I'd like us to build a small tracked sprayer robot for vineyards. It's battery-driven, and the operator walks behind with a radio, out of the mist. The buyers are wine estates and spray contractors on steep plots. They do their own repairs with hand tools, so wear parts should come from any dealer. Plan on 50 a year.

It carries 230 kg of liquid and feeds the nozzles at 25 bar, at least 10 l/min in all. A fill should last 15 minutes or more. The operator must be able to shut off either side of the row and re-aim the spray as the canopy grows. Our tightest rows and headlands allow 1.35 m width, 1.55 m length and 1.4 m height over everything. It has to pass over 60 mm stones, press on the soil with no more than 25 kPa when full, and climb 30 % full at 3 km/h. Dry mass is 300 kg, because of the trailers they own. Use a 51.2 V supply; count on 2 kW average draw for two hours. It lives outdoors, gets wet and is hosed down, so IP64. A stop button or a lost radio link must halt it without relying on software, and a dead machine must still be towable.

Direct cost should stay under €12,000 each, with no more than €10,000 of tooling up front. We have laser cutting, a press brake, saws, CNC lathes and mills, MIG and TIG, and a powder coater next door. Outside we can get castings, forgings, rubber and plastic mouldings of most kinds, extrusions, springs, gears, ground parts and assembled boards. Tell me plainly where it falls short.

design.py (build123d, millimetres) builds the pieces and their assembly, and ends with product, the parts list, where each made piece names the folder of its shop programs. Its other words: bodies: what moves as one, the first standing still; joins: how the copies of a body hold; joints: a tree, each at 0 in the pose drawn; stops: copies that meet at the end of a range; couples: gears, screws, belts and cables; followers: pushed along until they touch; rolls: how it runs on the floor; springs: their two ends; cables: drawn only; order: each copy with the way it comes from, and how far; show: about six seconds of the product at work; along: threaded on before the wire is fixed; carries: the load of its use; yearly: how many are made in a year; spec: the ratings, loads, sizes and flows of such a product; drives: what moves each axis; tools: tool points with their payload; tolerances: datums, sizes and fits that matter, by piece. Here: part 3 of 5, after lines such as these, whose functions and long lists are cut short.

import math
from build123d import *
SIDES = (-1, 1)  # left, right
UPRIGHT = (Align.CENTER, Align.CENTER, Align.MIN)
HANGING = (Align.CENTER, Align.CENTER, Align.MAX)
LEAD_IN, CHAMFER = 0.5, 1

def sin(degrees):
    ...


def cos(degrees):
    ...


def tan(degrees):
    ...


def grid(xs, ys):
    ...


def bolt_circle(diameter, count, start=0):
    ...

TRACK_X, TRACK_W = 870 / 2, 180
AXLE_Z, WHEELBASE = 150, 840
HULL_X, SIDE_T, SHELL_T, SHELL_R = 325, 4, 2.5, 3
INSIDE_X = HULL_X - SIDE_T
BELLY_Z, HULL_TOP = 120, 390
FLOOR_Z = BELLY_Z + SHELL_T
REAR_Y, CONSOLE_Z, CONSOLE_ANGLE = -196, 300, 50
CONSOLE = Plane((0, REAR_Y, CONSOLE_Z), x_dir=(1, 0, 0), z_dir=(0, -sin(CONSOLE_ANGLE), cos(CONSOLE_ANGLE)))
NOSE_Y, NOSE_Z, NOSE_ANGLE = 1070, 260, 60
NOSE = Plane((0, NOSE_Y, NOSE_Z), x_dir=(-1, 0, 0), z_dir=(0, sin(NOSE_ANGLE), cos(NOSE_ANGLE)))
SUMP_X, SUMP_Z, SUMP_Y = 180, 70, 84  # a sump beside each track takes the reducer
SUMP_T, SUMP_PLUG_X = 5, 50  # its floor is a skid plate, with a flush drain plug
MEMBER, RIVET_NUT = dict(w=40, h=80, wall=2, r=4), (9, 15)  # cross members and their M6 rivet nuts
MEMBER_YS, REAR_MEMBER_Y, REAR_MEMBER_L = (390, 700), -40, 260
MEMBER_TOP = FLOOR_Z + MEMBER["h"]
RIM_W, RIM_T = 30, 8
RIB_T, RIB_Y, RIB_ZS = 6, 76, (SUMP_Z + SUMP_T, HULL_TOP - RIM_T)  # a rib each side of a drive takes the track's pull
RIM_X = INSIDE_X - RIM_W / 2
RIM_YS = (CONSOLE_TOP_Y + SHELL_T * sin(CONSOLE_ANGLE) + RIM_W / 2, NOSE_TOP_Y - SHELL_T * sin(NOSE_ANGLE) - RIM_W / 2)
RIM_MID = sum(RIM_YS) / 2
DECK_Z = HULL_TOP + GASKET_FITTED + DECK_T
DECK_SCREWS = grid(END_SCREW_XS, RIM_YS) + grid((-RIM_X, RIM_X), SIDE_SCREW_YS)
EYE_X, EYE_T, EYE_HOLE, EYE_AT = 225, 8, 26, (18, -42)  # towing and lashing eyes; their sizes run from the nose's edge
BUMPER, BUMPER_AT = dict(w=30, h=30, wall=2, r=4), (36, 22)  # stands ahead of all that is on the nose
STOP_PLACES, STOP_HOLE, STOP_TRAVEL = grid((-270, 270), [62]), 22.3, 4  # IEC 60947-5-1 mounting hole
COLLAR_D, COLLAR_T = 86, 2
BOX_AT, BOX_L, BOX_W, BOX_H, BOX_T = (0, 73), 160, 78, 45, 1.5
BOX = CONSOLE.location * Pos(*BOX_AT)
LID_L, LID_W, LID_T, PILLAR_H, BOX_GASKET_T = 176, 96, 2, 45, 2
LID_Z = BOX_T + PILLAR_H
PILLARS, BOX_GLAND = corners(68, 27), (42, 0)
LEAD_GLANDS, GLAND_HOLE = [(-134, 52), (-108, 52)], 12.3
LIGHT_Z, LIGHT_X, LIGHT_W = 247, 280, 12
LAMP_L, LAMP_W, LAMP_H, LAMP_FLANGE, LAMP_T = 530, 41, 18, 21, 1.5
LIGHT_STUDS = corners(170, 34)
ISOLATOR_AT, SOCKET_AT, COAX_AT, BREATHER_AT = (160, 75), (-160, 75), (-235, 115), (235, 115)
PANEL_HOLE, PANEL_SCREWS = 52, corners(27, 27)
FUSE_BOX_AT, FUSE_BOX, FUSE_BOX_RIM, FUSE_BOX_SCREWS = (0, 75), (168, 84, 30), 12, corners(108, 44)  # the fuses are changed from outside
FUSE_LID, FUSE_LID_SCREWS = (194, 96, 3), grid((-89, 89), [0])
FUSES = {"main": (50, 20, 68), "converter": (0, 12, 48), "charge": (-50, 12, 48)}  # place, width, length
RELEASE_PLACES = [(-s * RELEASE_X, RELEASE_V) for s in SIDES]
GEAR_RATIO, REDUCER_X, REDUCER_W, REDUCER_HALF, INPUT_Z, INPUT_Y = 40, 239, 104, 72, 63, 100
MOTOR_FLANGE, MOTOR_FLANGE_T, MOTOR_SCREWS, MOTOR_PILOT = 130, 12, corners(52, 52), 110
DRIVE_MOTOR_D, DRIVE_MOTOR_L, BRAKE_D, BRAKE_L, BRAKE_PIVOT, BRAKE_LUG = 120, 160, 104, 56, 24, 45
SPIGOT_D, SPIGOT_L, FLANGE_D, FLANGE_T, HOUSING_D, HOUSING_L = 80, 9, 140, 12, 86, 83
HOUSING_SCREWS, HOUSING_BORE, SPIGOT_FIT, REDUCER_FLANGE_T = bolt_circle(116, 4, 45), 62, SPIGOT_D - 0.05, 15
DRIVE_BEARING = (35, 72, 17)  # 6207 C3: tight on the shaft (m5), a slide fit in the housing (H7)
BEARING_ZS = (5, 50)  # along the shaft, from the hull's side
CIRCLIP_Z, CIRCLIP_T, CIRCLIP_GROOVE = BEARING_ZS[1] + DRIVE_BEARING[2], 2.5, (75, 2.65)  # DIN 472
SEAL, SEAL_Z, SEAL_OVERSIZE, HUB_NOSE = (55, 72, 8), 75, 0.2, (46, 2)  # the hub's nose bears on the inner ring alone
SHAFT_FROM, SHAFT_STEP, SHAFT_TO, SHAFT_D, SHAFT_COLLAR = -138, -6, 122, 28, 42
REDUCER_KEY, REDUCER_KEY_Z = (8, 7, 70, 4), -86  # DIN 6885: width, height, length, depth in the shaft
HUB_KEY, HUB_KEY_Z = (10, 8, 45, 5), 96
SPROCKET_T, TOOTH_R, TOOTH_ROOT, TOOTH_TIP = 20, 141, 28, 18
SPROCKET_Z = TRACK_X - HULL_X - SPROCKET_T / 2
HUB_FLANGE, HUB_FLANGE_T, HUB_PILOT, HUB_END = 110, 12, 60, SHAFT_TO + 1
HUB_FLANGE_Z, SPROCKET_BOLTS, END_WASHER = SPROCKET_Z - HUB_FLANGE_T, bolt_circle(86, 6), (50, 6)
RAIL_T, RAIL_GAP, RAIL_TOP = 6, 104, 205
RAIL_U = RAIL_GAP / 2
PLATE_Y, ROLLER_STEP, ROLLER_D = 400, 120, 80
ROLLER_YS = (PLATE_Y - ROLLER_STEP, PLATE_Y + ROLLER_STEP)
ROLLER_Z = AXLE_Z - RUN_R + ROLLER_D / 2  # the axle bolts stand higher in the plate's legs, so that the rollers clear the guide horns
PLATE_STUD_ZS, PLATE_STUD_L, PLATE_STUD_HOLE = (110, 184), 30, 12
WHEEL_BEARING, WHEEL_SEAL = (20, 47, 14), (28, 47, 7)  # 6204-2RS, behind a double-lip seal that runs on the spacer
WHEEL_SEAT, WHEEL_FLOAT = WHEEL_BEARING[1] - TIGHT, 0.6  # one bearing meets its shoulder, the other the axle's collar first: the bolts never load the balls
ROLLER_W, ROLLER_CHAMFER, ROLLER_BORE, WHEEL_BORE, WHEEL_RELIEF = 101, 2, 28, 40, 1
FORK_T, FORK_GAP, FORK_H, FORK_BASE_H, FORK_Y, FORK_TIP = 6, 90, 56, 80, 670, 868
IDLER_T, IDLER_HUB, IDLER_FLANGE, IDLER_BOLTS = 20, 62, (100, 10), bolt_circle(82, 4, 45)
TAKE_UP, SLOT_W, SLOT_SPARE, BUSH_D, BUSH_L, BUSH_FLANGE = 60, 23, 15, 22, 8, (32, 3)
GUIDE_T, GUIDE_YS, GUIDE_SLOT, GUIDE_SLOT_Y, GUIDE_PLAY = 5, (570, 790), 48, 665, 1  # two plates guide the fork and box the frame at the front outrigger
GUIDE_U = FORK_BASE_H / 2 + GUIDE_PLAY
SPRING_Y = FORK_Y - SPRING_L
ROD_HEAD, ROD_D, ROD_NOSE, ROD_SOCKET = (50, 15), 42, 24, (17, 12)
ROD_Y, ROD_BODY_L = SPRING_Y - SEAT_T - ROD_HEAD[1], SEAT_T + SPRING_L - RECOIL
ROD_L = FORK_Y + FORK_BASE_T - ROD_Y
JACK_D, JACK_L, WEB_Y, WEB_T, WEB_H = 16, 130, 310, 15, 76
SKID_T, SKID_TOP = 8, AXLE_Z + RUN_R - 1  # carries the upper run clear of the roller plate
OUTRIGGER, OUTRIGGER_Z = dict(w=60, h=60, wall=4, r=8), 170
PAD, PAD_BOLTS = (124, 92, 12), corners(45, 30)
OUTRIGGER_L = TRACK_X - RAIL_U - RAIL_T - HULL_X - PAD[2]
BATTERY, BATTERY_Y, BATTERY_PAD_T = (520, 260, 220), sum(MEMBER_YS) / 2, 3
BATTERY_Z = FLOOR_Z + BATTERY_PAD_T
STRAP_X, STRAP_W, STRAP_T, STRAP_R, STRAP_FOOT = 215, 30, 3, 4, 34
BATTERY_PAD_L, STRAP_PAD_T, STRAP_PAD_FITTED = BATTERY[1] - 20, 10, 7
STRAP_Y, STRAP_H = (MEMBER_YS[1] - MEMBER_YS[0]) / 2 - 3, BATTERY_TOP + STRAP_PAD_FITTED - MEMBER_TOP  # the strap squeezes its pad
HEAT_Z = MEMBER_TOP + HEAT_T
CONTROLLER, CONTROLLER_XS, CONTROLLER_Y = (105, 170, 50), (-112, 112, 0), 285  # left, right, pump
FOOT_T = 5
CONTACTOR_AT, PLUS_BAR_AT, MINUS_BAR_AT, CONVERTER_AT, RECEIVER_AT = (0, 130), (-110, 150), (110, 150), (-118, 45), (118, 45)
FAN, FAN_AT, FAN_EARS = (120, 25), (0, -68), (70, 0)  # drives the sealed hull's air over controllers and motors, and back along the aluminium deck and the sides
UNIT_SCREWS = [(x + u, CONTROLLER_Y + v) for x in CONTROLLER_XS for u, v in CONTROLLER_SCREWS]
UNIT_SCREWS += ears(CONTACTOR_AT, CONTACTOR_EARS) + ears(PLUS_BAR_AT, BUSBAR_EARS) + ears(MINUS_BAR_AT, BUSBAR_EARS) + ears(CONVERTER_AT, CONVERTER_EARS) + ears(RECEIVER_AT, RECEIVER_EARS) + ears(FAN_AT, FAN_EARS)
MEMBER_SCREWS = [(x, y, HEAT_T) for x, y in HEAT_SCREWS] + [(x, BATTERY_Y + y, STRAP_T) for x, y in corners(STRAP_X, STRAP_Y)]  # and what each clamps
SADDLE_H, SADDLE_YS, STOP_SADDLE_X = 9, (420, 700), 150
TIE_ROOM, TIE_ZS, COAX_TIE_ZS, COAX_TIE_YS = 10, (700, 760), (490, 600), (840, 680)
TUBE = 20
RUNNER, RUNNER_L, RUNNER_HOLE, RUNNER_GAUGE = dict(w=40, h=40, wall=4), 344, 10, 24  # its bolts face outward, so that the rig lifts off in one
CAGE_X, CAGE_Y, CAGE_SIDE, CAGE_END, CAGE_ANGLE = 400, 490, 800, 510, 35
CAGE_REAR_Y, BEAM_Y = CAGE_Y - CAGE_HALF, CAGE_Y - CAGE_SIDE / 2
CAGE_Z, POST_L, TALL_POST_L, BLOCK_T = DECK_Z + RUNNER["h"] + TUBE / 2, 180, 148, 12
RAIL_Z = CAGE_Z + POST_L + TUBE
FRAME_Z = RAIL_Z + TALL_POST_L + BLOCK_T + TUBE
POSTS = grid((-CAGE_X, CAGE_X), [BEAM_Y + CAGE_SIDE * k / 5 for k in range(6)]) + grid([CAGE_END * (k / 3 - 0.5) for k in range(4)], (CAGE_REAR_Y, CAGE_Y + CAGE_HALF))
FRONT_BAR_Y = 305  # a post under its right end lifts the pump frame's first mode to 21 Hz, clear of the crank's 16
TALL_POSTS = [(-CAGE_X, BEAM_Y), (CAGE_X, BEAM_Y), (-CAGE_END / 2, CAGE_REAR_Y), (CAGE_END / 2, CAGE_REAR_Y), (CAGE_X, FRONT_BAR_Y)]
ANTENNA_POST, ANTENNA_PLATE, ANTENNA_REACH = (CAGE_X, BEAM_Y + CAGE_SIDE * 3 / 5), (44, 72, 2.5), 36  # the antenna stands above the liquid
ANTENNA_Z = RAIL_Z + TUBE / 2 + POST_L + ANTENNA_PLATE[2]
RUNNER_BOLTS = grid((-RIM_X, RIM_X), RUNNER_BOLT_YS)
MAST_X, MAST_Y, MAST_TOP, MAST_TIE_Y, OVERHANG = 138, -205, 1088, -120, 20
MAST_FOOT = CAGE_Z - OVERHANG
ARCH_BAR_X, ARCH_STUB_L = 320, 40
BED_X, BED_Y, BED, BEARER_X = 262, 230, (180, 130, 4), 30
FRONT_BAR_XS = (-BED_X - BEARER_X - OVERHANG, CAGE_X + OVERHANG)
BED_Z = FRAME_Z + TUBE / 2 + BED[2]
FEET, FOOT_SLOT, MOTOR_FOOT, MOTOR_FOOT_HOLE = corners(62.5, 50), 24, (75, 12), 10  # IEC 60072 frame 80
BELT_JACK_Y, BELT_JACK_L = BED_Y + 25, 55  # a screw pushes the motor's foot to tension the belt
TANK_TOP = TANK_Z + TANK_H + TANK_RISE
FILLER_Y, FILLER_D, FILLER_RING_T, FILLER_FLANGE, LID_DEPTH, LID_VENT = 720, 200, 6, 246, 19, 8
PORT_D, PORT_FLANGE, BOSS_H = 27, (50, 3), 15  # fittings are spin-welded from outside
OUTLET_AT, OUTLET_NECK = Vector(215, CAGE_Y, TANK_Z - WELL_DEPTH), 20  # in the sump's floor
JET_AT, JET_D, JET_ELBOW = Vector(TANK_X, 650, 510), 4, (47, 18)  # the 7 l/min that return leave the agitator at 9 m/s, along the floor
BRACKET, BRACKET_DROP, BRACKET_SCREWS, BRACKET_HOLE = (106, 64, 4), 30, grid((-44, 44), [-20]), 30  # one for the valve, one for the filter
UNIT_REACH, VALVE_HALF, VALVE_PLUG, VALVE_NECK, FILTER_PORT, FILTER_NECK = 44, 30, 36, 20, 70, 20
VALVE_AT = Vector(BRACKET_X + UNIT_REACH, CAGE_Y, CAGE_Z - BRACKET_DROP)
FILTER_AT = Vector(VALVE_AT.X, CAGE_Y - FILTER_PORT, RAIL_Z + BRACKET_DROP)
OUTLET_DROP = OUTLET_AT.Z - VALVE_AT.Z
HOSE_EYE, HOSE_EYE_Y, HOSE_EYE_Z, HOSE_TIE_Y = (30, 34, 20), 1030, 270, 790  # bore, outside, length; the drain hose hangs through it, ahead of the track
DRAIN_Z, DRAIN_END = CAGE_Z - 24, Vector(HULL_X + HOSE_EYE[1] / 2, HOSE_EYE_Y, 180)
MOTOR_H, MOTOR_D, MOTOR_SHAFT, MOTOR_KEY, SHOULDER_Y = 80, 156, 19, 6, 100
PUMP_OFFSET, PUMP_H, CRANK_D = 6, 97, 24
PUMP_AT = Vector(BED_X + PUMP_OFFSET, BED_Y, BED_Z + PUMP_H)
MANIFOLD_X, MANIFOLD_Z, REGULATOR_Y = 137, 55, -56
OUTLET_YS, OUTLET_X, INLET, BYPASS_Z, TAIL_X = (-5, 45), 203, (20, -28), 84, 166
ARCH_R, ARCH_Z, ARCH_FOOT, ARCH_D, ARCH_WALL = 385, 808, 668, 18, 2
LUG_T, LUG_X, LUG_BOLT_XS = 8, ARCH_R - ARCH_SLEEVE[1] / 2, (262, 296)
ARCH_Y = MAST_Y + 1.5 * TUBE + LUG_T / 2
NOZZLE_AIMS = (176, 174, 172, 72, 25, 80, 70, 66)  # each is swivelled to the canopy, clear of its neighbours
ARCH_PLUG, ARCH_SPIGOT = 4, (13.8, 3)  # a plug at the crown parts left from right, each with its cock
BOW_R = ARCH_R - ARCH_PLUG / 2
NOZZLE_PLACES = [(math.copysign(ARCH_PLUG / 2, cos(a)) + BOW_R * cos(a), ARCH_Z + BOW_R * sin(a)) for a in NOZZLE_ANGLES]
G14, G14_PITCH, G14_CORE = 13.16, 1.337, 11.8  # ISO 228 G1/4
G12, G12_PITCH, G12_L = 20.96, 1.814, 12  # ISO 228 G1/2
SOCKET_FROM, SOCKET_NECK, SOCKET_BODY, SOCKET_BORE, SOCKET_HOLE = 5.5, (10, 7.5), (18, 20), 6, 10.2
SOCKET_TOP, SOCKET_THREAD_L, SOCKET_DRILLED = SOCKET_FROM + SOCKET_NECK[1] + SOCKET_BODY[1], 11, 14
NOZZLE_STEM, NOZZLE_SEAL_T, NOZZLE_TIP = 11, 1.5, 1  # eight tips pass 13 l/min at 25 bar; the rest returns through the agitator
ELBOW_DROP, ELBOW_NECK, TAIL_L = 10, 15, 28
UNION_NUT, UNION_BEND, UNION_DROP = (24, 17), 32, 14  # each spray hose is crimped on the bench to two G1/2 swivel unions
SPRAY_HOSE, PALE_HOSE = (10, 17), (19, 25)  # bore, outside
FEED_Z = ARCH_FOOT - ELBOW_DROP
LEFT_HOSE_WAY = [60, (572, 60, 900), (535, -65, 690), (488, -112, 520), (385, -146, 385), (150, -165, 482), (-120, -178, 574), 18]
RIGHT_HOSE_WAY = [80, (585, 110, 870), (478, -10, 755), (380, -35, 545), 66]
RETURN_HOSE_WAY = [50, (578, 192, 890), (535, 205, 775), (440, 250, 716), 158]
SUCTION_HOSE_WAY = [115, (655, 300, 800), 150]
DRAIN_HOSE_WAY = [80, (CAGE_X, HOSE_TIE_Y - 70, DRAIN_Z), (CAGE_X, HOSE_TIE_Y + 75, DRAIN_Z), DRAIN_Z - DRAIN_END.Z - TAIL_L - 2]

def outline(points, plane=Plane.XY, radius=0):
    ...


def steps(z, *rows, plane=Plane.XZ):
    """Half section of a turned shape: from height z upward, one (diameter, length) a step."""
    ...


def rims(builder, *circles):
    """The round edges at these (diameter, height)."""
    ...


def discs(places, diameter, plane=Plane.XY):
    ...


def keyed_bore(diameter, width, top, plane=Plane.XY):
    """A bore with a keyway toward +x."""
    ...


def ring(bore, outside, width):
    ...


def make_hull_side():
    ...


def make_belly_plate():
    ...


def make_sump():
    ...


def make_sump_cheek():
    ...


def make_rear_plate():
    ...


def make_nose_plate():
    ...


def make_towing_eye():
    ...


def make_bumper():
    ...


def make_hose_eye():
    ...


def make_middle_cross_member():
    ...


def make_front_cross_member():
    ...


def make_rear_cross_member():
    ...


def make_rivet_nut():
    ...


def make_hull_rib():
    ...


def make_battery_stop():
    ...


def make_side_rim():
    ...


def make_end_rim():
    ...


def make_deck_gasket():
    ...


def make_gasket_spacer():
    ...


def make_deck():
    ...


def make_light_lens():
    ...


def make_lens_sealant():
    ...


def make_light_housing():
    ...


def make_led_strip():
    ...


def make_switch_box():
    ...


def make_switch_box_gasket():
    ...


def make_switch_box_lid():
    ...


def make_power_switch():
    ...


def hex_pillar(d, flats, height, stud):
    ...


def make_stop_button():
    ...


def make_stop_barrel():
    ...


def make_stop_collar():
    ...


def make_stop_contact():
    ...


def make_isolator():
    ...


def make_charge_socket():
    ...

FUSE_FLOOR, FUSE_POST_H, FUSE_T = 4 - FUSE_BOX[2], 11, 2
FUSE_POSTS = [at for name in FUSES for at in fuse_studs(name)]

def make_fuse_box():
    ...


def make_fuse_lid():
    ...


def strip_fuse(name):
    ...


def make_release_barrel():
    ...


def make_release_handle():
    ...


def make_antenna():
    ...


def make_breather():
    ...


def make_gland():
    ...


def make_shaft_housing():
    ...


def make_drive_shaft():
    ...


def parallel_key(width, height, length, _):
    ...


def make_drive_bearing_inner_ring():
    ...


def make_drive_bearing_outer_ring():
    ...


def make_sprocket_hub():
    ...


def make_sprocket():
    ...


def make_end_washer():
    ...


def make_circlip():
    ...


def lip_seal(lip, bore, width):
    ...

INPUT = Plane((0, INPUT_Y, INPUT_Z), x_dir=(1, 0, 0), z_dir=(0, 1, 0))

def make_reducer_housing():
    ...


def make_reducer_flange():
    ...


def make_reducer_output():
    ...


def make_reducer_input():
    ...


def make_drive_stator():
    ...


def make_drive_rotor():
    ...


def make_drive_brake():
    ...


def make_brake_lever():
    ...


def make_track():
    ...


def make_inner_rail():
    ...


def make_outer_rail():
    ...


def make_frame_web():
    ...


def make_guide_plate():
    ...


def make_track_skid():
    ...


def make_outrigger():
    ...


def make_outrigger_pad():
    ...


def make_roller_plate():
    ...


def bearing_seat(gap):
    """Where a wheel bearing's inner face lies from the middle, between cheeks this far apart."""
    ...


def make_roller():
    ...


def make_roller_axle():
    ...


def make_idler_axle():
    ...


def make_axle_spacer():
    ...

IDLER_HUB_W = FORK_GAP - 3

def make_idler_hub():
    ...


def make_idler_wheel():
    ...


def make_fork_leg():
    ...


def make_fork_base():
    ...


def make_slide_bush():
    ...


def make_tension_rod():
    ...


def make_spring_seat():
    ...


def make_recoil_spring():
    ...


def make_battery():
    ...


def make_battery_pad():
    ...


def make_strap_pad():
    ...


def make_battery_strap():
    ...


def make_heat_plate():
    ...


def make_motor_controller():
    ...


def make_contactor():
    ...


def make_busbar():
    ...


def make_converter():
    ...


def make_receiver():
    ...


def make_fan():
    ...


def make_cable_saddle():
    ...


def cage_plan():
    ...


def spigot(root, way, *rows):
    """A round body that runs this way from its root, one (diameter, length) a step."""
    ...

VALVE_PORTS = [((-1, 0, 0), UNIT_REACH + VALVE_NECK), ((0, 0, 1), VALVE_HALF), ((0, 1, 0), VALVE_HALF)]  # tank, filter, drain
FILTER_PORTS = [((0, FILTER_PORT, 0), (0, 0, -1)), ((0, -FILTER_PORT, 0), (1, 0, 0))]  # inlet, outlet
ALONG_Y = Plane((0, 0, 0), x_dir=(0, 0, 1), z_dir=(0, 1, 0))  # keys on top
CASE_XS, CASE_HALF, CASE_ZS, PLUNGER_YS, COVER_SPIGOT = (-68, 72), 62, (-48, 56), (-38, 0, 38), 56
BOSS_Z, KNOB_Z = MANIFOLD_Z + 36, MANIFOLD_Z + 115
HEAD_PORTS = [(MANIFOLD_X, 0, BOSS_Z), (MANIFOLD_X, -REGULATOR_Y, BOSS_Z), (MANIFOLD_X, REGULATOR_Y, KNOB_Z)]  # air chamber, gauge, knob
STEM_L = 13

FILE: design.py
def make_pump_crankcase():
    with BuildPart() as case:
        with BuildSketch(Plane.XZ) as side:
            Polygon((CASE_XS[0], CASE_ZS[0]), (CASE_XS[1], CASE_ZS[0]), (CASE_XS[1], CASE_ZS[1] - 10), (CASE_XS[0], CASE_ZS[1]), align=None)
            fillet(side.vertices().group_by(Axis.X)[0], 18)
        extrude(amount=CASE_HALF, both=True)
        fillet(case.edges().group_by(Axis.Y)[0] + case.edges().group_by(Axis.Y)[-1], 5)
        Box(112, 2 * CASE_HALF - 16, 80, mode=Mode.SUBTRACT)  # the oil bath
        Cylinder(COVER_SPIGOT / 2, 2 * CASE_HALF, rotation=(90, 0, 0), mode=Mode.SUBTRACT)
        with Locations((10, 0, CASE_ZS[1] - 8)):  # oil filler
            Cylinder(12, 14, align=UPRIGHT)
        extrude(discs([(0, -5)], 26, Plane.YZ.offset(CASE_XS[0])), amount=-4)  # sight glass
    return case.part


def make_pump_bearing_cover():
    with BuildPart() as cover:
        revolve(steps(-8, (COVER_SPIGOT, 8), (76, 6), (54, 10)))
        Hole(25.1 / 2, 12)
        with Locations((0, 0, 6)), Locations(*bolt_circle(65, 4, 45)):
            Cylinder(4.5, 4, align=UPRIGHT)
    return cover.part


def make_pump_shaft_cover():
    with BuildPart() as cover:
        add(make_pump_bearing_cover())
        Hole(25.1 / 2)
    return cover.part


def make_pump_crankshaft():
    with BuildPart() as crank:
        revolve(steps(-CASE_HALF - 8, (25, 16.2), (40, 5), (20, 2 * CASE_HALF - 26.4), (40, 5), (25, SHOULDER_Y - CASE_HALF + 8.2), (CRANK_D, 40), plane=Plane.XY), Axis.Y)
        for y, place in zip(PLUNGER_YS, bolt_circle(20, 3)):  # three throws, 20 of stroke
            extrude(discs([place], 44, ALONG_Y.offset(y)), amount=10, both=True)
        extrude(keyed_bore(CRANK_D, 8, CRANK_D / 2 + 3, ALONG_Y.offset(SHOULDER_Y)), amount=36)
    return crank.part


def make_pump_head():
    face = Plane.YZ.offset(MANIFOLD_X)
    outlets, bypass = grid(OUTLET_YS, [MANIFOLD_Z]), [(REGULATOR_Y, BYPASS_Z)]
    with BuildPart() as head:
        extrude(discs(grid(PLUNGER_YS, [0]), 32, Plane.YZ.offset(CASE_XS[1])), amount=MANIFOLD_X - CASE_XS[1])  # packing glands
        with BuildSketch(Plane((MANIFOLD_X, 0, -46))):
            RectangleRounded(44, 2 * CASE_HALF, 10)
        extrude(amount=46 + MANIFOLD_Z - 8)
        extrude(discs([(MANIFOLD_X, MANIFOLD_Z)], 36, Plane.XZ), amount=78, both=True)  # delivery manifold
        extrude(discs([(MANIFOLD_X, REGULATOR_Y)], 32, Plane.XY.offset(MANIFOLD_Z)), amount=70)  # regulator, with the relief valve
        extrude(discs([(MANIFOLD_X, REGULATOR_Y)], 22, Plane.XY.offset(MANIFOLD_Z)), amount=KNOB_Z - MANIFOLD_Z)
        extrude(discs([(MANIFOLD_X, 0), (MANIFOLD_X, -REGULATOR_Y)], 22, Plane.XY.offset(MANIFOLD_Z)), amount=BOSS_Z - MANIFOLD_Z)
        with Locations(*HEAD_PORTS):
            Cylinder(G14 / 2, STEM_L + 3, align=HANGING, mode=Mode.SUBTRACT)
        for places, body, reach, (end, length), bore in ((outlets, 24, OUTLET_X, (G12, G12_L), SPRAY_HOSE[0]), (bypass + [INLET], 28, TAIL_X, (PALE_HOSE[0], TAIL_L), PALE_HOSE[0] - 3)):
            extrude(discs(places, body, face), amount=reach - MANIFOLD_X)
            extrude(discs(places, end, face), amount=reach - MANIFOLD_X + length)
            extrude(discs(places, bore, face), amount=reach - MANIFOLD_X + length, mode=Mode.SUBTRACT)
        with Locations(*[(OUTLET_X - 22, y, MANIFOLD_Z + 10) for y in OUTLET_YS]):  # the cocks' handles
            Box(34, 9, 12, align=UPRIGHT)
        extrude(discs([(MANIFOLD_X, MANIFOLD_Z)], 18, Plane.XZ), amount=66, both=True, mode=Mode.SUBTRACT)  # passages
        extrude(discs([(MANIFOLD_X, INLET[0])], 18, Plane.XY.offset(INLET[1] - 9)), amount=MANIFOLD_Z - INLET[1] + 9, mode=Mode.SUBTRACT)
        extrude(discs([(MANIFOLD_X, REGULATOR_Y)], 18, Plane.XY.offset(MANIFOLD_Z)), amount=BYPASS_Z - MANIFOLD_Z + 10, mode=Mode.SUBTRACT)
    return head.part


def make_air_chamber():
    with BuildPart() as chamber:
        revolve(steps(-STEM_L, (G14, STEM_L), (26, 10), (44, 82)))
        fillet(rims(chamber, (44, 10), (44, 92)), 8)
    return chamber.part


def make_regulator_knob():
    with BuildPart() as knob:
        revolve(steps(-STEM_L, (G14, STEM_L), (36, 30)))
        fillet(rims(knob, (36, 30)), 4)
        with PolarLocations(20, 8):
            Cylinder(4, 30, align=UPRIGHT, mode=Mode.SUBTRACT)
    return knob.part


def make_pressure_gauge():
    with BuildPart() as gauge:
        revolve(steps(-STEM_L, (G14, STEM_L), (17, 22)))
        extrude(discs([(0, 44)], 52, Plane.XZ), amount=12, both=True)
        extrude(discs([(0, 44)], 46, Plane.XZ.offset(-12)), amount=2, mode=Mode.SUBTRACT)
    return gauge.part


# ---- Arch, nozzles and hoses

def arch_nozzles(s):
    return [(x, z - ARCH_Z) for x, z in NOZZLE_PLACES if s * x > 0]


def arch_half(s):
    leg = ARCH_FOOT - ARCH_Z
    with BuildPart() as arch:
        with BuildLine(Plane.XZ) as path:
            Line((s * ARCH_R, leg), (s * ARCH_R, 0))
            TangentArc((s * ARCH_R, 0), (s * ARCH_PLUG / 2, BOW_R), tangent=(0, 1))
        with BuildSketch(Plane((s * ARCH_R, 0, leg))):
            Circle(ARCH_D / 2)
            Circle(ARCH_D / 2 - ARCH_WALL, mode=Mode.SUBTRACT)
        sweep(path=path.wire())
        extrude(discs(arch_nozzles(s), SOCKET_HOLE, Plane.XZ), amount=ARCH_D, mode=Mode.SUBTRACT)
    return arch.part


def make_left_arch():
    return arch_half(-1)


def make_right_arch():
    return arch_half(1)


def make_arch_plug():
    with BuildPart() as plug:
        revolve(steps(-ARCH_PLUG / 2 - ARCH_SPIGOT[1], ARCH_SPIGOT, (ARCH_D, ARCH_PLUG), ARCH_SPIGOT))
    return plug.part


def make_nozzle_socket():
    with BuildPart() as socket:
        revolve(steps(SOCKET_FROM, SOCKET_NECK, SOCKET_BODY))
        chamfer(rims(socket, (SOCKET_NECK[0], SOCKET_FROM), (SOCKET_BODY[0], SOCKET_TOP)), LEAD_IN)
        revolve(steps(SOCKET_TOP - SOCKET_DRILLED, (G14_CORE, SOCKET_DRILLED - SOCKET_THREAD_L), (G14, SOCKET_THREAD_L)), mode=Mode.SUBTRACT)
        with Locations((0, 0, SOCKET_TOP - SOCKET_DRILLED)):
            Cone(0, G14_CORE / 2, G14_CORE / 2 / tan(59), align=HANGING, mode=Mode.SUBTRACT)
        Hole(SOCKET_BORE / 2)
    return socket.part


def make_nozzle():
    middle = 19
    with BuildPart() as nozzle:  # its heads swivel on the stem and are clamped by the cap nut; one body
        revolve(steps(-NOZZLE_STEM, (G14, NOZZLE_STEM), (14, 7), (22, 24), (14, 5)))
        with BuildSketch():
            RegularPolygon(17 / 2, 6, major_radius=False)
        extrude(amount=7)
        extrude(discs([(0, middle)], 15, Plane.YZ), amount=40, both=True)  # two heads, of which the one toward +x is open
        extrude(discs([(0, middle)], 11, Plane.YZ), amount=47, both=True)
        with BuildSketch(Plane.YZ.offset(20), Plane.YZ.offset(-34)):
            with Locations((0, middle)):
                RegularPolygon(19 / 2, 6, major_radius=False)
        extrude(amount=14)
        revolve(steps(-NOZZLE_STEM, (SOCKET_BORE, NOZZLE_STEM + middle + 3)), mode=Mode.SUBTRACT)
        extrude(discs([(0, middle)], 5, Plane.YZ), amount=45, mode=Mode.SUBTRACT)
        extrude(discs([(0, middle)], NOZZLE_TIP, Plane.YZ), amount=47, mode=Mode.SUBTRACT)
    return nozzle.part


def make_arch_elbow():
    with BuildPart() as elbow:
        revolve(steps(-ELBOW_DROP - 11, (22, ELBOW_DROP + 11), (24, 20)))
        extrude(discs([(0, -ELBOW_DROP)], 18, Plane.YZ), amount=ELBOW_NECK)
        extrude(discs([(0, -ELBOW_DROP)], G12, Plane.YZ.offset(ELBOW_NECK)), amount=G12_L)
        revolve(steps(-ELBOW_DROP - 6, (14, ELBOW_DROP + 6), (ARCH_D, 20)), mode=Mode.SUBTRACT)
        extrude(discs([(0, -ELBOW_DROP)], SPRAY_HOSE[0], Plane.YZ), amount=ELBOW_NECK + G12_L, mode=Mode.SUBTRACT)
    return elbow.part


UNION_GAP = 1  # the tail seats on the male end before the nut meets the shoulder


def union_nut():
    with BuildPart() as nut:
        extrude(hexagon(UNION_NUT[0], UNION_GAP), amount=UNION_NUT[1] - UNION_GAP)
        revolve(steps(0, (G12, G12_L)), mode=Mode.SUBTRACT)
    return nut.part


def make_hose_union():
    with BuildPart() as union:
        add(union_nut())
        revolve(steps(UNION_NUT[1], (SPRAY_HOSE[0], TAIL_L)))
        Hole((SPRAY_HOSE[0] - 3) / 2)
    return union.part


def make_angle_union():
    bend = (0, 0, UNION_BEND)
    with BuildPart() as union:  # its tail points to +x
        add(union_nut())
        revolve(steps(UNION_NUT[1], (18, UNION_BEND + 9 - UNION_NUT[1])))
        add(spigot(bend, (1, 0, 0), (16, UNION_DROP), (SPRAY_HOSE[0], TAIL_L)))
        revolve(steps(0, (8, UNION_BEND + 4)), mode=Mode.SUBTRACT)
        add(spigot(bend, (1, 0, 0), (SPRAY_HOSE[0] - 3, UNION_DROP + TAIL_L)), mode=Mode.SUBTRACT)
    return union.part


def facing(at, way, x_dir=None):
    """A place whose z points this way."""
    return Plane(at, x_dir=x_dir, z_dir=way).location


# Where each hose starts and ends: the root of a hose tail, and the way in which the tail points.
UNIONS = [(PUMP_AT + (OUTLET_X, y, MANIFOLD_Z), (1, 0, 0)) for y in OUTLET_YS] + [(Vector(s * (ARCH_R - ELBOW_NECK), ARCH_Y, FEED_Z), (-s, 0, 0)) for s in SIDES]
SPRAY_TAILS = [(root + Vector(way) * UNION_NUT[1], way) for root, way in UNIONS[:3]] + [(UNIONS[3][0] - (UNION_BEND, 0, UNION_DROP), (0, 0, -1))]
BYPASS_TAIL, INLET_TAIL = [(PUMP_AT + (TAIL_X, y, z), (1, 0, 0)) for y, z in ((REGULATOR_Y, BYPASS_Z), INLET)]
RETURN_TAIL = (JET_AT + (BOSS_H + JET_ELBOW[0], 0, JET_ELBOW[1]), (0, 0, 1))
TANK_TAIL = (OUTLET_AT + (OUTLET_NECK, 0, -OUTLET_DROP), (1, 0, 0))
VALVE_TAIL, RISER_TAIL, DRAIN_TAIL = [(VALVE_AT + Vector(way) * reach, way) for way, reach in VALVE_PORTS]
FILTER_TAIL, SUCTION_TAIL = [(FILTER_AT + root + Vector(way) * FILTER_NECK, way) for root, way in FILTER_PORTS]


def hose(size, start, way, end):
    """Straight over each hose tail; between them each corner of the way is rounded as widely as its legs allow."""
    (a, out), (b, back) = [(root + Vector(direction) * (TAIL_L + 2), Vector(direction)) for root, direction in (start, end)]
    points = [a, a + out * way[0], *map(Vector, way[1:-1]), b + back * way[-1], b]
    legs = [q - p for p, q in zip(points, points[1:])]
    room = [leg.length * (1 if k in (0, len(legs) - 1) else 0.5) for k, leg in enumerate(legs)]
    with BuildPart() as part:
        with BuildLine() as path:
            here = start[0]
            for k, corner in enumerate(points[1:-1]):
                reach, before, after = min(room[k:k + 2]) - 1, legs[k].normalized(), legs[k + 1].normalized()
                Line(here, corner - before * reach)
                here = corner + after * reach
                TangentArc(corner - before * reach, here, tangent=before)
            Line(here, end[0])
        with BuildSketch(Plane(start[0], z_dir=out)):
            Circle(size[1] / 2)
            Circle(size[0] / 2, mode=Mode.SUBTRACT)
        sweep(path=path.wire())
    return part.part


def make_left_spray_hose():
    return hose(SPRAY_HOSE, SPRAY_TAILS[0], LEFT_HOSE_WAY, SPRAY_TAILS[2])


def make_right_spray_hose():
    return hose(SPRAY_HOSE, SPRAY_TAILS[1], RIGHT_HOSE_WAY, SPRAY_TAILS[3])


def make_return_hose():
    return hose(PALE_HOSE, BYPASS_TAIL, RETURN_HOSE_WAY, RETURN_TAIL)


def make_suction_hose():
    return hose(PALE_HOSE, INLET_TAIL, SUCTION_HOSE_WAY, SUCTION_TAIL)


def make_outlet_hose():
    return ring(*PALE_HOSE, (VALVE_TAIL[0] - TANK_TAIL[0]).length)


def make_riser_hose():
    return ring(*PALE_HOSE, (FILTER_TAIL[0] - RISER_TAIL[0]).length)


def make_drain_hose():
    return hose(PALE_HOSE, DRAIN_TAIL, DRAIN_HOSE_WAY, (DRAIN_END, (0, 0, 1)))


def make_hose_ferrule():
    return ring(SPRAY_HOSE[1], SPRAY_HOSE[1] + 2.5, TAIL_L - 6)


def make_hose_clip():
    with BuildPart() as clip:
        Cylinder(PALE_HOSE[1] / 2 + 0.7, 9, align=UPRIGHT)
        with Locations((PALE_HOSE[1] / 2 + 3.5, 0, 4.5)):
            Box(7, 18, 9)
        Hole(PALE_HOSE[1] / 2)
    return clip.part


# ---- Standard fasteners

CAP_HEADS = {3: (5.5, 2.5), 5: (8.5, 4), 6: (10, 5), 8: (13, 6), 10: (16, 8), 12: (18, 10)}  # ISO 4762: head, key
BUTTON_HEADS = {4: (7.6, 2.2, 2.5), 5: (9.5, 2.75, 3), 8: (14, 4.4, 5)}  # ISO 7380: head, height, key
HEXAGONS = {4: 7, 5: 8, 6: 10, 8: 13, 10: 16, 12: 18, 16: 24}


def hexagon(flats, z=0):
    with BuildSketch(Plane.XY.offset(z)) as sketch:
        RegularPolygon(flats / 2, 6, major_radius=False)
    return sketch.sketch


def cap_screw(d, length):
    head, key = CAP_HEADS[d]
    with BuildPart() as screw:
        revolve(steps(-length, (d, length), (head, d)))
        extrude(hexagon(key, d), amount=-d / 2, mode=Mode.SUBTRACT)
    return screw.part


def button_screw(d, length):
    head, height, key = BUTTON_HEADS[d]
    with BuildPart() as screw:
        revolve(outline([(0, -length), (d / 2, -length), (d / 2, 0), (head / 2, 0), (head / 2, height / 5), (0.4 * head, 0.7 * height), (0.7 * key, height), (0, height)], Plane.XZ))
        extrude(hexagon(key, height), amount=-0.6 * height, mode=Mode.SUBTRACT)
    return screw.part


def hex_bolt(d, length):
    with BuildPart() as bolt:
        extrude(hexagon(HEXAGONS[d]), amount={8: 5.3, 10: 6.4, 12: 7.5, 16: 10}[d])
        Cylinder(d / 2, length, align=HANGING)
    return bolt.part


def hex_nut(d, height, insert=0):
    with BuildPart() as nut:
        extrude(hexagon(HEXAGONS[d]), amount=height)
        Cylinder(0.47 * HEXAGONS[d], height + insert, align=UPRIGHT)
        Hole(d / 2)
    return nut.part


def set_screw(d, length):
    with BuildPart() as screw:
        Cylinder(d / 2, length, align=HANGING)
        extrude(hexagon(d / 2), amount=-d / 2, mode=Mode.SUBTRACT)
    return screw.part


def make_lock_nut():
    with BuildPart() as nut:
        extrude(hexagon(15), amount=3)
        Hole(12 / 2)
    return nut.part


def pin(d, length):
    with BuildPart() as part:
        Cylinder(d / 2, length, align=UPRIGHT)
    return part.part


# ---- Places

def outboard(s, x, y, z):
    """A place on side s whose z points outward."""
    return facing((s * x, y, z), (s, 0, 0), (0, 1, 0))


def on_shaft(s, z=0):
    return outboard(s, HULL_X + z, 0, AXLE_Z)


def on_rod(s, y, way):
    return facing((s * TRACK_X, y, AXLE_Z), (0, way, 0), (1, 0, 0))


def at_input(s, z=0):
    return Pos(s * REDUCER_X, 0, AXLE_Z) * INPUT.offset(z).location


def cage_rails(*edges):
    """Places of these edges of the cage's plan, in its lower and its upper ring."""
    plan = [Vector(x, y + CAGE_Y) for x, y in cage_plan()]
    return [facing((plan[k - 1] + plan[k]) / 2 + (0, 0, z), (0, 0, 1), plan[k] - plan[k - 1]) * Rot(0, 180 * (k % 4 == 3), 0) for z in (CAGE_Z, RAIL_Z) for k in edges]


LENGTHWISE, STANDING, FLIPPED = Rot(0, 0, 90), Rot(0, 90, 0), Rot(180, 0, 0)
REARWARD = (0, -1, 0)
LIGHT = facing((0, REAR_Y + SHELL_T, LIGHT_Z), (0, 1, 0), (1, 0, 0))
STOPS = [CONSOLE.location * Pos(*at) for at in STOP_PLACES]
ON_FUSE_BOX, RELEASES = NOSE.location * Pos(*FUSE_BOX_AT), [NOSE.location * Pos(*at) for at in RELEASE_PLACES]
ANTENNA = Pos(ANTENNA_POST[0], ANTENNA_POST[1] + ANTENNA_REACH, ANTENNA_Z)
GLANDS = [CONSOLE.location * Pos(*at) for at in LEAD_GLANDS] + [BOX * Pos(*BOX_GLAND, BOX_T), NOSE.location * Pos(*COAX_AT)]
BEHIND_GLANDS = [CONSOLE.location * Pos(*at) for at in LEAD_GLANDS] + [BOX * Pos(*BOX_GLAND), NOSE.location * Pos(*COAX_AT), NOSE.location * Pos(*BREATHER_AT), *RELEASES, ANTENNA]
ROLLERS = [outboard(s, TRACK_X, y, ROLLER_Z) for s, y in grid(SIDES, ROLLER_YS)]
IDLERS = [outboard(s, TRACK_X, WHEELBASE, AXLE_Z) for s in SIDES]
WHEELS = [(place, RAIL_GAP) for place in ROLLERS] + [(place, FORK_GAP) for place in IDLERS]
WHEEL_BEARINGS = [place * turn * Pos(0, 0, bearing_seat(gap)) for place, gap in WHEELS for turn in (FLIPPED, Pos())]
FLOATED = Pos(0, 0, WHEEL_FLOAT / 2)  # a wheel lies against its outer bearing
WHEEL_SEALS = [place * FLOATED * turn * Pos(0, 0, width / 2 - WHEEL_SEAL[2]) for places, width in ((ROLLERS, ROLLER_W), (IDLERS, IDLER_HUB_W)) for place in places for turn in (FLIPPED, Pos())]
BUSHES = [place * turn * Pos(0, 0, FORK_GAP / 2 + FORK_T) for place in IDLERS for turn in (FLIPPED, Pos())]
AXLE_ENDS = [place * turn * Pos(0, 0, RAIL_U + RAIL_T) for place in ROLLERS for turn in (FLIPPED, Pos())]
ROD_ENDS = [on_rod(s, ROD_Y + ROD_L, 1) for s in SIDES]
PLATE_X = TRACK_X + RAIL_U + RAIL_T  # the roller plate's inner face
PLATE_STUDS = [outboard(s, PLATE_X, y, z) for s in SIDES for y, z in grid(ROLLER_YS, PLATE_STUD_ZS)]
FRAME_BOLTS = [Pos(x, y, FRAME_Z + TUBE / 2) for x, y in TALL_POSTS]
MAST_BOLTS = [facing((s * MAST_X, MAST_Y - TUBE / 2, z), REARWARD, (1, 0, 0)) for z in (CAGE_Z, FRAME_Z) for s in SIDES]
LUG_BOLTS = [facing((s * x, MAST_Y + TUBE / 2, FRAME_Z), REARWARD, (1, 0, 0)) for s, x in grid(SIDES, LUG_BOLT_XS)]
BED_BOLTS = [Pos(s * BED_X + x, BED_Y + y, BED_Z - BED[2]) * FLIPPED for s in SIDES for x, y in FEET]
ON_MOTOR_FEET = [Pos(x - BED_X, BED_Y + y, BED_Z + MOTOR_FOOT[1]) for x, y in FEET]
BELT_JACK = outboard(1, BED[0] / 2 - BED_X, BELT_JACK_Y, BED_Z + MOTOR_FOOT[1] / 2)
WASHER_T = 1.6

BAR_ENDS = [(s * (x + OVERHANG), y) for x, y in ((CAGE_END / 2, CAGE_REAR_Y), (CAGE_X, BEAM_Y)) for s in SIDES] + grid(FRONT_BAR_XS, [FRONT_BAR_Y])
CAPS = [outboard(math.copysign(1, x), abs(x), y, FRAME_Z) for x, y in BAR_ENDS] + [Pos(s * MAST_X, MAST_Y, MAST_FOOT) * FLIPPED for s in SIDES] + [Pos(s * ARCH_BAR_X, MAST_Y + TUBE, FRAME_Z + ARCH_STUB_L) for s in SIDES]
BRACKETS = [facing(at - (UNIT_REACH, 0, 0), (1, 0, 0), (0, way, 0)) for at, way in ((VALVE_AT, 1), (FILTER_AT, -1))]
ON_BRACKETS = [place * Pos(*at) for place in BRACKETS for at in BRACKET_SCREWS]
FILLER = Pos(0, FILLER_Y, TANK_TOP)
FRONT_POST = POSTS[-1]
TIES = ([Pos(*TALL_POSTS[0], z) for z in TIE_ZS] + [Pos(*FRONT_POST, z) * Rot(0, 0, 180) for z in COAX_TIE_ZS]
        + [facing((CAGE_X, y, RAIL_Z), (0, 1, 0), (1, 0, 0)) for y in COAX_TIE_YS])
ON_RUNNERS = [Pos(x, y, DECK_Z + RUNNER["wall"]) for x, y in RUNNER_BOLTS]
ON_NOSE = [NOSE.location * Pos(*at) * Pos(x, y) for at, screws in ((ISOLATOR_AT, PANEL_SCREWS), (SOCKET_AT, PANEL_SCREWS), (FUSE_BOX_AT, FUSE_BOX_SCREWS)) for x, y in screws]
NOZZLES = [facing((x, ARCH_Y - SOCKET_TOP, z), REARWARD, (cos(aim), 0, sin(aim))) for (x, z), aim in zip(NOZZLE_PLACES, NOZZLE_AIMS)]
SADDLES = [Pos(s * RIM_X, y, HULL_TOP - RIM_T) * FLIPPED for s, y in grid(SIDES, SADDLE_YS)] + [Pos(s * STOP_SADDLE_X, RIM_YS[0], HULL_TOP - RIM_T) * LENGTHWISE * FLIPPED for s in SIDES]
ON_PULLEY = ALONG_Y.offset(SHOULDER_Y).location
PALE_TAILS = [BYPASS_TAIL, RETURN_TAIL, INLET_TAIL, SUCTION_TAIL, TANK_TAIL, VALVE_TAIL, RISER_TAIL, FILTER_TAIL, DRAIN_TAIL]

if __name__ == "__main__":
    def each(piece, places):
        return [place * piece for place in places]

    def both(piece, place):
        return [place(s) * piece for s in SIDES]

    assembly = Compound(children=[
        Pos() * make_belly_plate(),  # Belly plate-1
        *both(make_hull_side(), lambda s: Pos(s * (HULL_X - SIDE_T / 2), 0, 0)),  # Hull side
        *both(make_sump(), lambda s: Pos(s * (SUMP_X + INSIDE_X) / 2, 0, 0) * Rot(0, 0, 90 - 90 * s)),  # Sump
        *both(set_screw(10, 10), lambda s: Pos(s * ((SUMP_X + INSIDE_X) / 2 + SUMP_PLUG_X), 0, SUMP_Z) * FLIPPED),  # Sump plug, thread lock
        *both(make_sump_cheek(), lambda s: Pos(s * (SUMP_X - SHELL_T / 2), 0, 0)),  # Sump cheek
        Pos() * make_rear_plate(),  # Rear plate-1
        NOSE.location * make_nose_plate(),  # Nose plate-1
        *both(make_towing_eye(), lambda s: Pos(s * EYE_X, NOSE_Y, NOSE_Z)),  # Towing eye
        Pos(0, NOSE_Y + BUMPER_AT[0], NOSE_Z + BUMPER_AT[1]) * make_bumper(),  # Bumper-1
        Pos(DRAIN_END.X, HOSE_EYE_Y, HOSE_EYE_Z) * make_hose_eye(),  # Hose eye-1
        Pos(0, REAR_MEMBER_Y, MEMBER_TOP - MEMBER["h"] / 2) * make_rear_cross_member(),  # Rear cross member-1
        Pos(0, MEMBER_YS[0], MEMBER_TOP - MEMBER["h"] / 2) * make_middle_cross_member(),  # Middle cross member-1
        Pos(0, MEMBER_YS[1], MEMBER_TOP - MEMBER["h"] / 2) * make_front_cross_member(),  # Front cross member-1
        *both(make_battery_stop(), lambda s: Pos(s * (BATTERY[0] / 2 + 2), BATTERY_Y, FLOOR_Z) * Rot(0, 0, -90 * s)),  # Battery stop
        *each(make_hull_rib(), [Pos(s * RIM_X, u * RIB_Y, RIB_ZS[0]) for s, u in grid(SIDES, SIDES)]),  # Hull rib
        *each(make_rivet_nut(), [Pos(x, y, MEMBER_TOP) for x, y, _ in MEMBER_SCREWS]),  # Rivet nut
        *both(make_side_rim(), lambda s: Pos(s * RIM_X, RIM_MID, HULL_TOP) * LENGTHWISE),  # Side rim
        *each(make_end_rim(), [Pos(0, y, HULL_TOP) for y in RIM_YS]),  # End rim
        Pos(0, 0, HULL_TOP) * make_deck_gasket(),  # Deck gasket-1
        Pos(0, 0, DECK_Z) * make_deck(),  # Deck-1
        *each(make_gasket_spacer(), [Pos(x, y, HULL_TOP) for x, y in DECK_SCREWS + RUNNER_BOLTS]),  # Gasket spacer
        *each(button_screw(8, 16), [Pos(x, y, DECK_Z) for x, y in DECK_SCREWS]),  # Deck screw, thread lock

        LIGHT * Pos(0, 0, -SHELL_T) * make_light_lens(),  # Light lens-1
        LIGHT * Pos(0, 0, -SHELL_T) * make_lens_sealant(),  # Lens sealant-1
        LIGHT * make_light_housing(),  # Light housing-1
        LIGHT * Pos(0, 0, LAMP_H - LAMP_T) * make_led_strip(),  # LED strip-1
        *each(pin(5, 12), [LIGHT * Pos(x, y, -SHELL_T) for x, y in LIGHT_STUDS]),  # Light stud
        *each(hex_nut(5, 4.7, 1.5), [LIGHT * Pos(x, y, LAMP_T) for x, y in LIGHT_STUDS]),  # Light nut
        *each(make_stop_collar(), STOPS),  # Stop collar
        *each(make_stop_barrel(), [place * Pos(0, 0, COLLAR_T) for place in STOPS]),  # Stop barrel
        *each(make_stop_button(), [place * Pos(0, 0, COLLAR_T) for place in STOPS]),  # Stop button
        *each(make_stop_contact(), [place * Pos(0, 0, -SHELL_T) for place in STOPS]),  # Stop contact
        BOX * make_switch_box(),  # Switch box-1
        *each(hex_pillar(4, 7, PILLAR_H, 10), [BOX * Pos(x, y, BOX_T) for x, y in PILLARS]),  # Box pillar
        *each(hex_nut(4, 3.2, 1.8), [BOX * Pos(x, y, -SHELL_T) * FLIPPED for x, y in PILLARS]),  # Pillar nut
        BOX * Pos(0, 0, LID_Z) * make_switch_box_gasket(),  # Switch box gasket-1
        BOX * Pos(0, 0, LID_Z) * make_switch_box_lid(),  # Switch box lid-1
        *each(button_screw(4, 8), [BOX * Pos(x, y, LID_Z + LID_T) for x, y in PILLARS]),  # Lid screw, thread lock
        BOX * Pos(0, 0, LID_Z + LID_T) * make_power_switch(),  # Power switch-1
        *each(make_gland(), GLANDS),  # Cable gland
        *each(make_lock_nut(), [place * Pos(0, 0, -SHELL_T) * FLIPPED for place in BEHIND_GLANDS]),  # Gland nut
        NOSE.location * Pos(*ISOLATOR_AT) * make_isolator(),  # Isolator-1
        NOSE.location * Pos(*SOCKET_AT) * make_charge_socket(),  # Charge socket-1
        ON_FUSE_BOX * make_fuse_box(),  # Fuse box-1
        ON_FUSE_BOX * Pos(FUSES["main"][0], 0, FUSE_FLOOR) * strip_fuse("main"),  # Main fuse-1
        ON_FUSE_BOX * Pos(FUSES["converter"][0], 0, FUSE_FLOOR) * strip_fuse("converter"),  # Converter fuse-1
        ON_FUSE_BOX * Pos(FUSES["charge"][0], 0, FUSE_FLOOR) * strip_fuse("charge"),  # Charge fuse-1
        *each(hex_nut(6, 5.2), [ON_FUSE_BOX * Pos(x, y, FUSE_FLOOR + FUSE_T) for x, y in FUSE_POSTS]),  # Fuse nut
        ON_FUSE_BOX * Pos(0, 0, FUSE_BOX_RIM) * make_fuse_lid(),  # Fuse lid-1
        *each(cap_screw(5, 12), [ON_FUSE_BOX * Pos(x, y, FUSE_BOX_RIM + FUSE_LID[2]) for x, y in FUSE_LID_SCREWS]),  # Fuse lid screw
        *each(make_release_barrel(), RELEASES),  # Release barrel
        *each(make_release_handle(), RELEASES),  # Release handle
        *each(cap_screw(5, 16), [place * Pos(0, 0, FOOT_T) for place in ON_NOSE]),  # Panel screw
        *each(hex_nut(5, 4.7, 1.5), [place * Pos(0, 0, -SHELL_T) * FLIPPED for place in ON_NOSE]),  # Panel nut
        ANTENNA * make_antenna(),  # Antenna-1
        NOSE.location * Pos(*BREATHER_AT) * make_breather(),  # Breather-1

        *both(make_reducer_housing(), lambda s: Pos(s * REDUCER_X, 0, AXLE_Z)),  # Reducer housing
        *both(make_reducer_flange(), lambda s: outboard(s, REDUCER_X, 0, AXLE_Z)),  # Reducer flange
        *both(make_reducer_output(), lambda s: outboard(s, REDUCER_X, 0, AXLE_Z)),  # Reducer output
        *both(make_reducer_input(), at_input),  # Reducer input
        *both(make_drive_stator(), at_input),  # Drive stator
        *both(make_drive_rotor(), at_input),  # Drive rotor
        *both(make_drive_brake(), lambda s: at_input(s, DRIVE_MOTOR_L)),  # Drive brake
        *both(make_brake_lever(), lambda s: at_input(s, DRIVE_MOTOR_L + BRAKE_PIVOT)),  # Brake lever
        *each(cap_screw(8, 25), [at_input(s, MOTOR_FLANGE_T) * Pos(*at) for s in SIDES for at in MOTOR_SCREWS]),  # Motor screw, thread lock
        *both(make_shaft_housing(), on_shaft),  # Shaft housing
        *each(cap_screw(10, 30), [on_shaft(s, FLANGE_T) * Pos(*at) for s in SIDES for at in HOUSING_SCREWS]),  # Housing screw, thread lock
        *both(make_drive_shaft(), on_shaft),  # Drive shaft
        *each(make_drive_bearing_inner_ring(), [on_shaft(s, z) for s, z in grid(SIDES, BEARING_ZS)]),  # Drive bearing inner ring
        *each(make_drive_bearing_outer_ring(), [on_shaft(s, z) for s, z in grid(SIDES, BEARING_ZS)]),  # Drive bearing outer ring
        *both(make_circlip(), lambda s: on_shaft(s, CIRCLIP_Z)),  # Circlip
        *both(lip_seal(*SEAL), lambda s: on_shaft(s, SEAL_Z)),  # Shaft seal
        *both(parallel_key(*REDUCER_KEY), lambda s: on_shaft(s, REDUCER_KEY_Z) * Pos(SHAFT_D / 2 - REDUCER_KEY[3], 0, 0)),  # Reducer key
        *both(parallel_key(*HUB_KEY), lambda s: on_shaft(s, HUB_KEY_Z) * Pos(DRIVE_BEARING[0] / 2 - HUB_KEY[3], 0, 0)),  # Hub key
        *both(make_sprocket_hub(), on_shaft),  # Sprocket hub
        *both(make_sprocket(), lambda s: on_shaft(s, SPROCKET_Z)),  # Sprocket
        *each(hex_bolt(10, 30), [on_shaft(s, SPROCKET_Z + SPROCKET_T) * Pos(*at) for s in SIDES for at in SPROCKET_BOLTS]),  # Sprocket bolt, thread lock
        *each(make_end_washer(), [on_shaft(s, HUB_END) for s in SIDES] + ROD_ENDS + AXLE_ENDS[::2]),  # End washer
        *both(hex_bolt(12, 30), lambda s: on_shaft(s, HUB_END + END_WASHER[1])),  # End bolt, thread lock

        *both(make_track(), lambda s: Pos(s * TRACK_X, 0, AXLE_Z)),  # Track
        *both(make_inner_rail(), lambda s: Pos(s * (TRACK_X - RAIL_U - RAIL_T / 2), 0, 0)),  # Inner rail
        *both(make_outer_rail(), lambda s: Pos(s * (TRACK_X + RAIL_U + RAIL_T / 2), 0, 0)),  # Outer rail
        *both(make_frame_web(), lambda s: on_rod(s, WEB_Y, 1)),  # Frame web
        *both(make_track_skid(), lambda s: Pos(s * TRACK_X, WEB_Y + WEB_T / 2, SKID_TOP)),  # Track skid
        *each(make_guide_plate(), [Pos(s * TRACK_X, 0, AXLE_Z + u * (GUIDE_U + GUIDE_T / 2)) for s, u in grid(SIDES, SIDES)]),  # Guide plate
        *each(make_outrigger(), [Pos(s * (HULL_X + PAD[2] + OUTRIGGER_L / 2), y, OUTRIGGER_Z) for s, y in grid(SIDES, MEMBER_YS)]),  # Outrigger
        *each(make_outrigger_pad(), [outboard(s, HULL_X, y, OUTRIGGER_Z) for s, y in grid(SIDES, MEMBER_YS)]),  # Outrigger pad
        *each(cap_screw(12, 16), [outboard(s, INSIDE_X, y, OUTRIGGER_Z) * Pos(*at) * FLIPPED for s, y in grid(SIDES, MEMBER_YS) for at in PAD_BOLTS]),  # Outrigger screw, thread lock
        *both(make_roller_plate(), lambda s: Pos(s * (PLATE_X + RAIL_T / 2), PLATE_Y, 0)),  # Roller plate
        *each(pin(10, PLATE_STUD_L), PLATE_STUDS),  # Plate stud
        *each(hex_nut(10, 8.4, 3), [place * Pos(0, 0, RAIL_T) for place in PLATE_STUDS]),  # Plate nut
        *each(make_roller(), [place * FLOATED for place in ROLLERS]),  # Roller
        *each(make_roller_axle(), ROLLERS),  # Roller axle
        *each(make_idler_hub(), [place * FLOATED for place in IDLERS]),  # Idler hub
        *each(make_idler_wheel(), [place * FLOATED for place in IDLERS]),  # Idler wheel
        *each(hex_bolt(8, 30), [place * FLOATED * Pos(*at, IDLER_T / 2) for place in IDLERS for at in IDLER_BOLTS]),  # Idler bolt, thread lock
        *each(make_idler_axle(), IDLERS),  # Idler axle
        *each(ring(WHEEL_BEARING[0], 28.6, WHEEL_BEARING[2]), WHEEL_BEARINGS),  # Wheel bearing inner ring
        *each(ring(28.8, *WHEEL_BEARING[1:]), WHEEL_BEARINGS),  # Wheel bearing outer ring
        *each(lip_seal(*WHEEL_SEAL), WHEEL_SEALS),  # Wheel seal
        *each(make_axle_spacer(), [place * Pos(0, 0, WHEEL_BEARING[2]) for place in WHEEL_BEARINGS]),  # Axle spacer
        *each(hex_bolt(12, 30), [place * Pos(0, 0, clamped) for place, clamped in zip(AXLE_ENDS, (END_WASHER[1], RAIL_T) * len(ROLLERS))] + [place * Pos(0, 0, BUSH_L + BUSH_FLANGE[1]) for place in BUSHES]),  # Axle bolt, thread lock
        *each(make_slide_bush(), BUSHES),  # Slide bush
        *each(make_fork_leg(), [Pos(s * TRACK_X + u * (FORK_GAP + FORK_T) / 2, WHEELBASE, AXLE_Z) for s, u in grid(SIDES, SIDES)]),  # Fork leg
        *both(make_fork_base(), lambda s: on_rod(s, FORK_Y, 1)),  # Fork base
        *both(make_tension_rod(), lambda s: on_rod(s, ROD_Y, 1)),  # Tension rod
        *both(make_spring_seat(), lambda s: on_rod(s, SPRING_Y, -1)),  # Spring seat
        *each(hex_bolt(12, 30), [place * Pos(0, 0, END_WASHER[1]) for place in ROD_ENDS]),  # Rod bolt, thread lock
        *both(make_recoil_spring(), lambda s: on_rod(s, SPRING_Y, 1)),  # Recoil spring
        *both(hex_bolt(JACK_D, JACK_L), lambda s: on_rod(s, ROD_Y + ROD_SOCKET[1] - JACK_L, -1)),  # Jack screw
        *both(hex_nut(JACK_D, 14.8), lambda s: on_rod(s, WEB_Y + WEB_T, 1)),  # Tension lock nut

        Pos(0, BATTERY_Y, BATTERY_Z) * make_battery(),  # Battery-1
        *both(make_battery_pad(), lambda s: Pos(s * STRAP_X, BATTERY_Y, FLOOR_Z)),  # Battery pad
        *both(make_strap_pad(), lambda s: Pos(s * STRAP_X, BATTERY_Y, MEMBER_TOP + STRAP_H - STRAP_PAD_T)),  # Strap pad
        *both(make_battery_strap(), lambda s: Pos(s * STRAP_X, BATTERY_Y, MEMBER_TOP)),  # Battery strap
        Pos(0, 0, MEMBER_TOP) * make_heat_plate(),  # Heat plate-1
        *each(cap_screw(6, 20), [Pos(x, y, MEMBER_TOP + clamped) for x, y, clamped in MEMBER_SCREWS]),  # Member screw, thread lock
        *each(make_motor_controller(), [Pos(x, CONTROLLER_Y, HEAT_Z) for x in CONTROLLER_XS[:2]]),  # Drive controller
        Pos(CONTROLLER_XS[2], CONTROLLER_Y, HEAT_Z) * make_motor_controller(),  # Pump controller-1
        Pos(*CONTACTOR_AT, HEAT_Z) * make_contactor(),  # Contactor-1
        Pos(*PLUS_BAR_AT, HEAT_Z) * make_busbar(),  # Fuse block-1
        Pos(*MINUS_BAR_AT, HEAT_Z) * make_busbar(),  # Busbar-1
        Pos(*CONVERTER_AT, HEAT_Z) * make_converter(),  # Converter-1
        Pos(*RECEIVER_AT, HEAT_Z) * make_receiver(),  # Receiver-1
        Pos(*FAN_AT, HEAT_Z) * make_fan(),  # Fan-1
        *each(cap_screw(5, 12), [Pos(x, y, HEAT_Z + FOOT_T) for x, y in UNIT_SCREWS]),  # Unit screw, nylon patch
        *each(make_cable_saddle(), SADDLES),  # Cable saddle
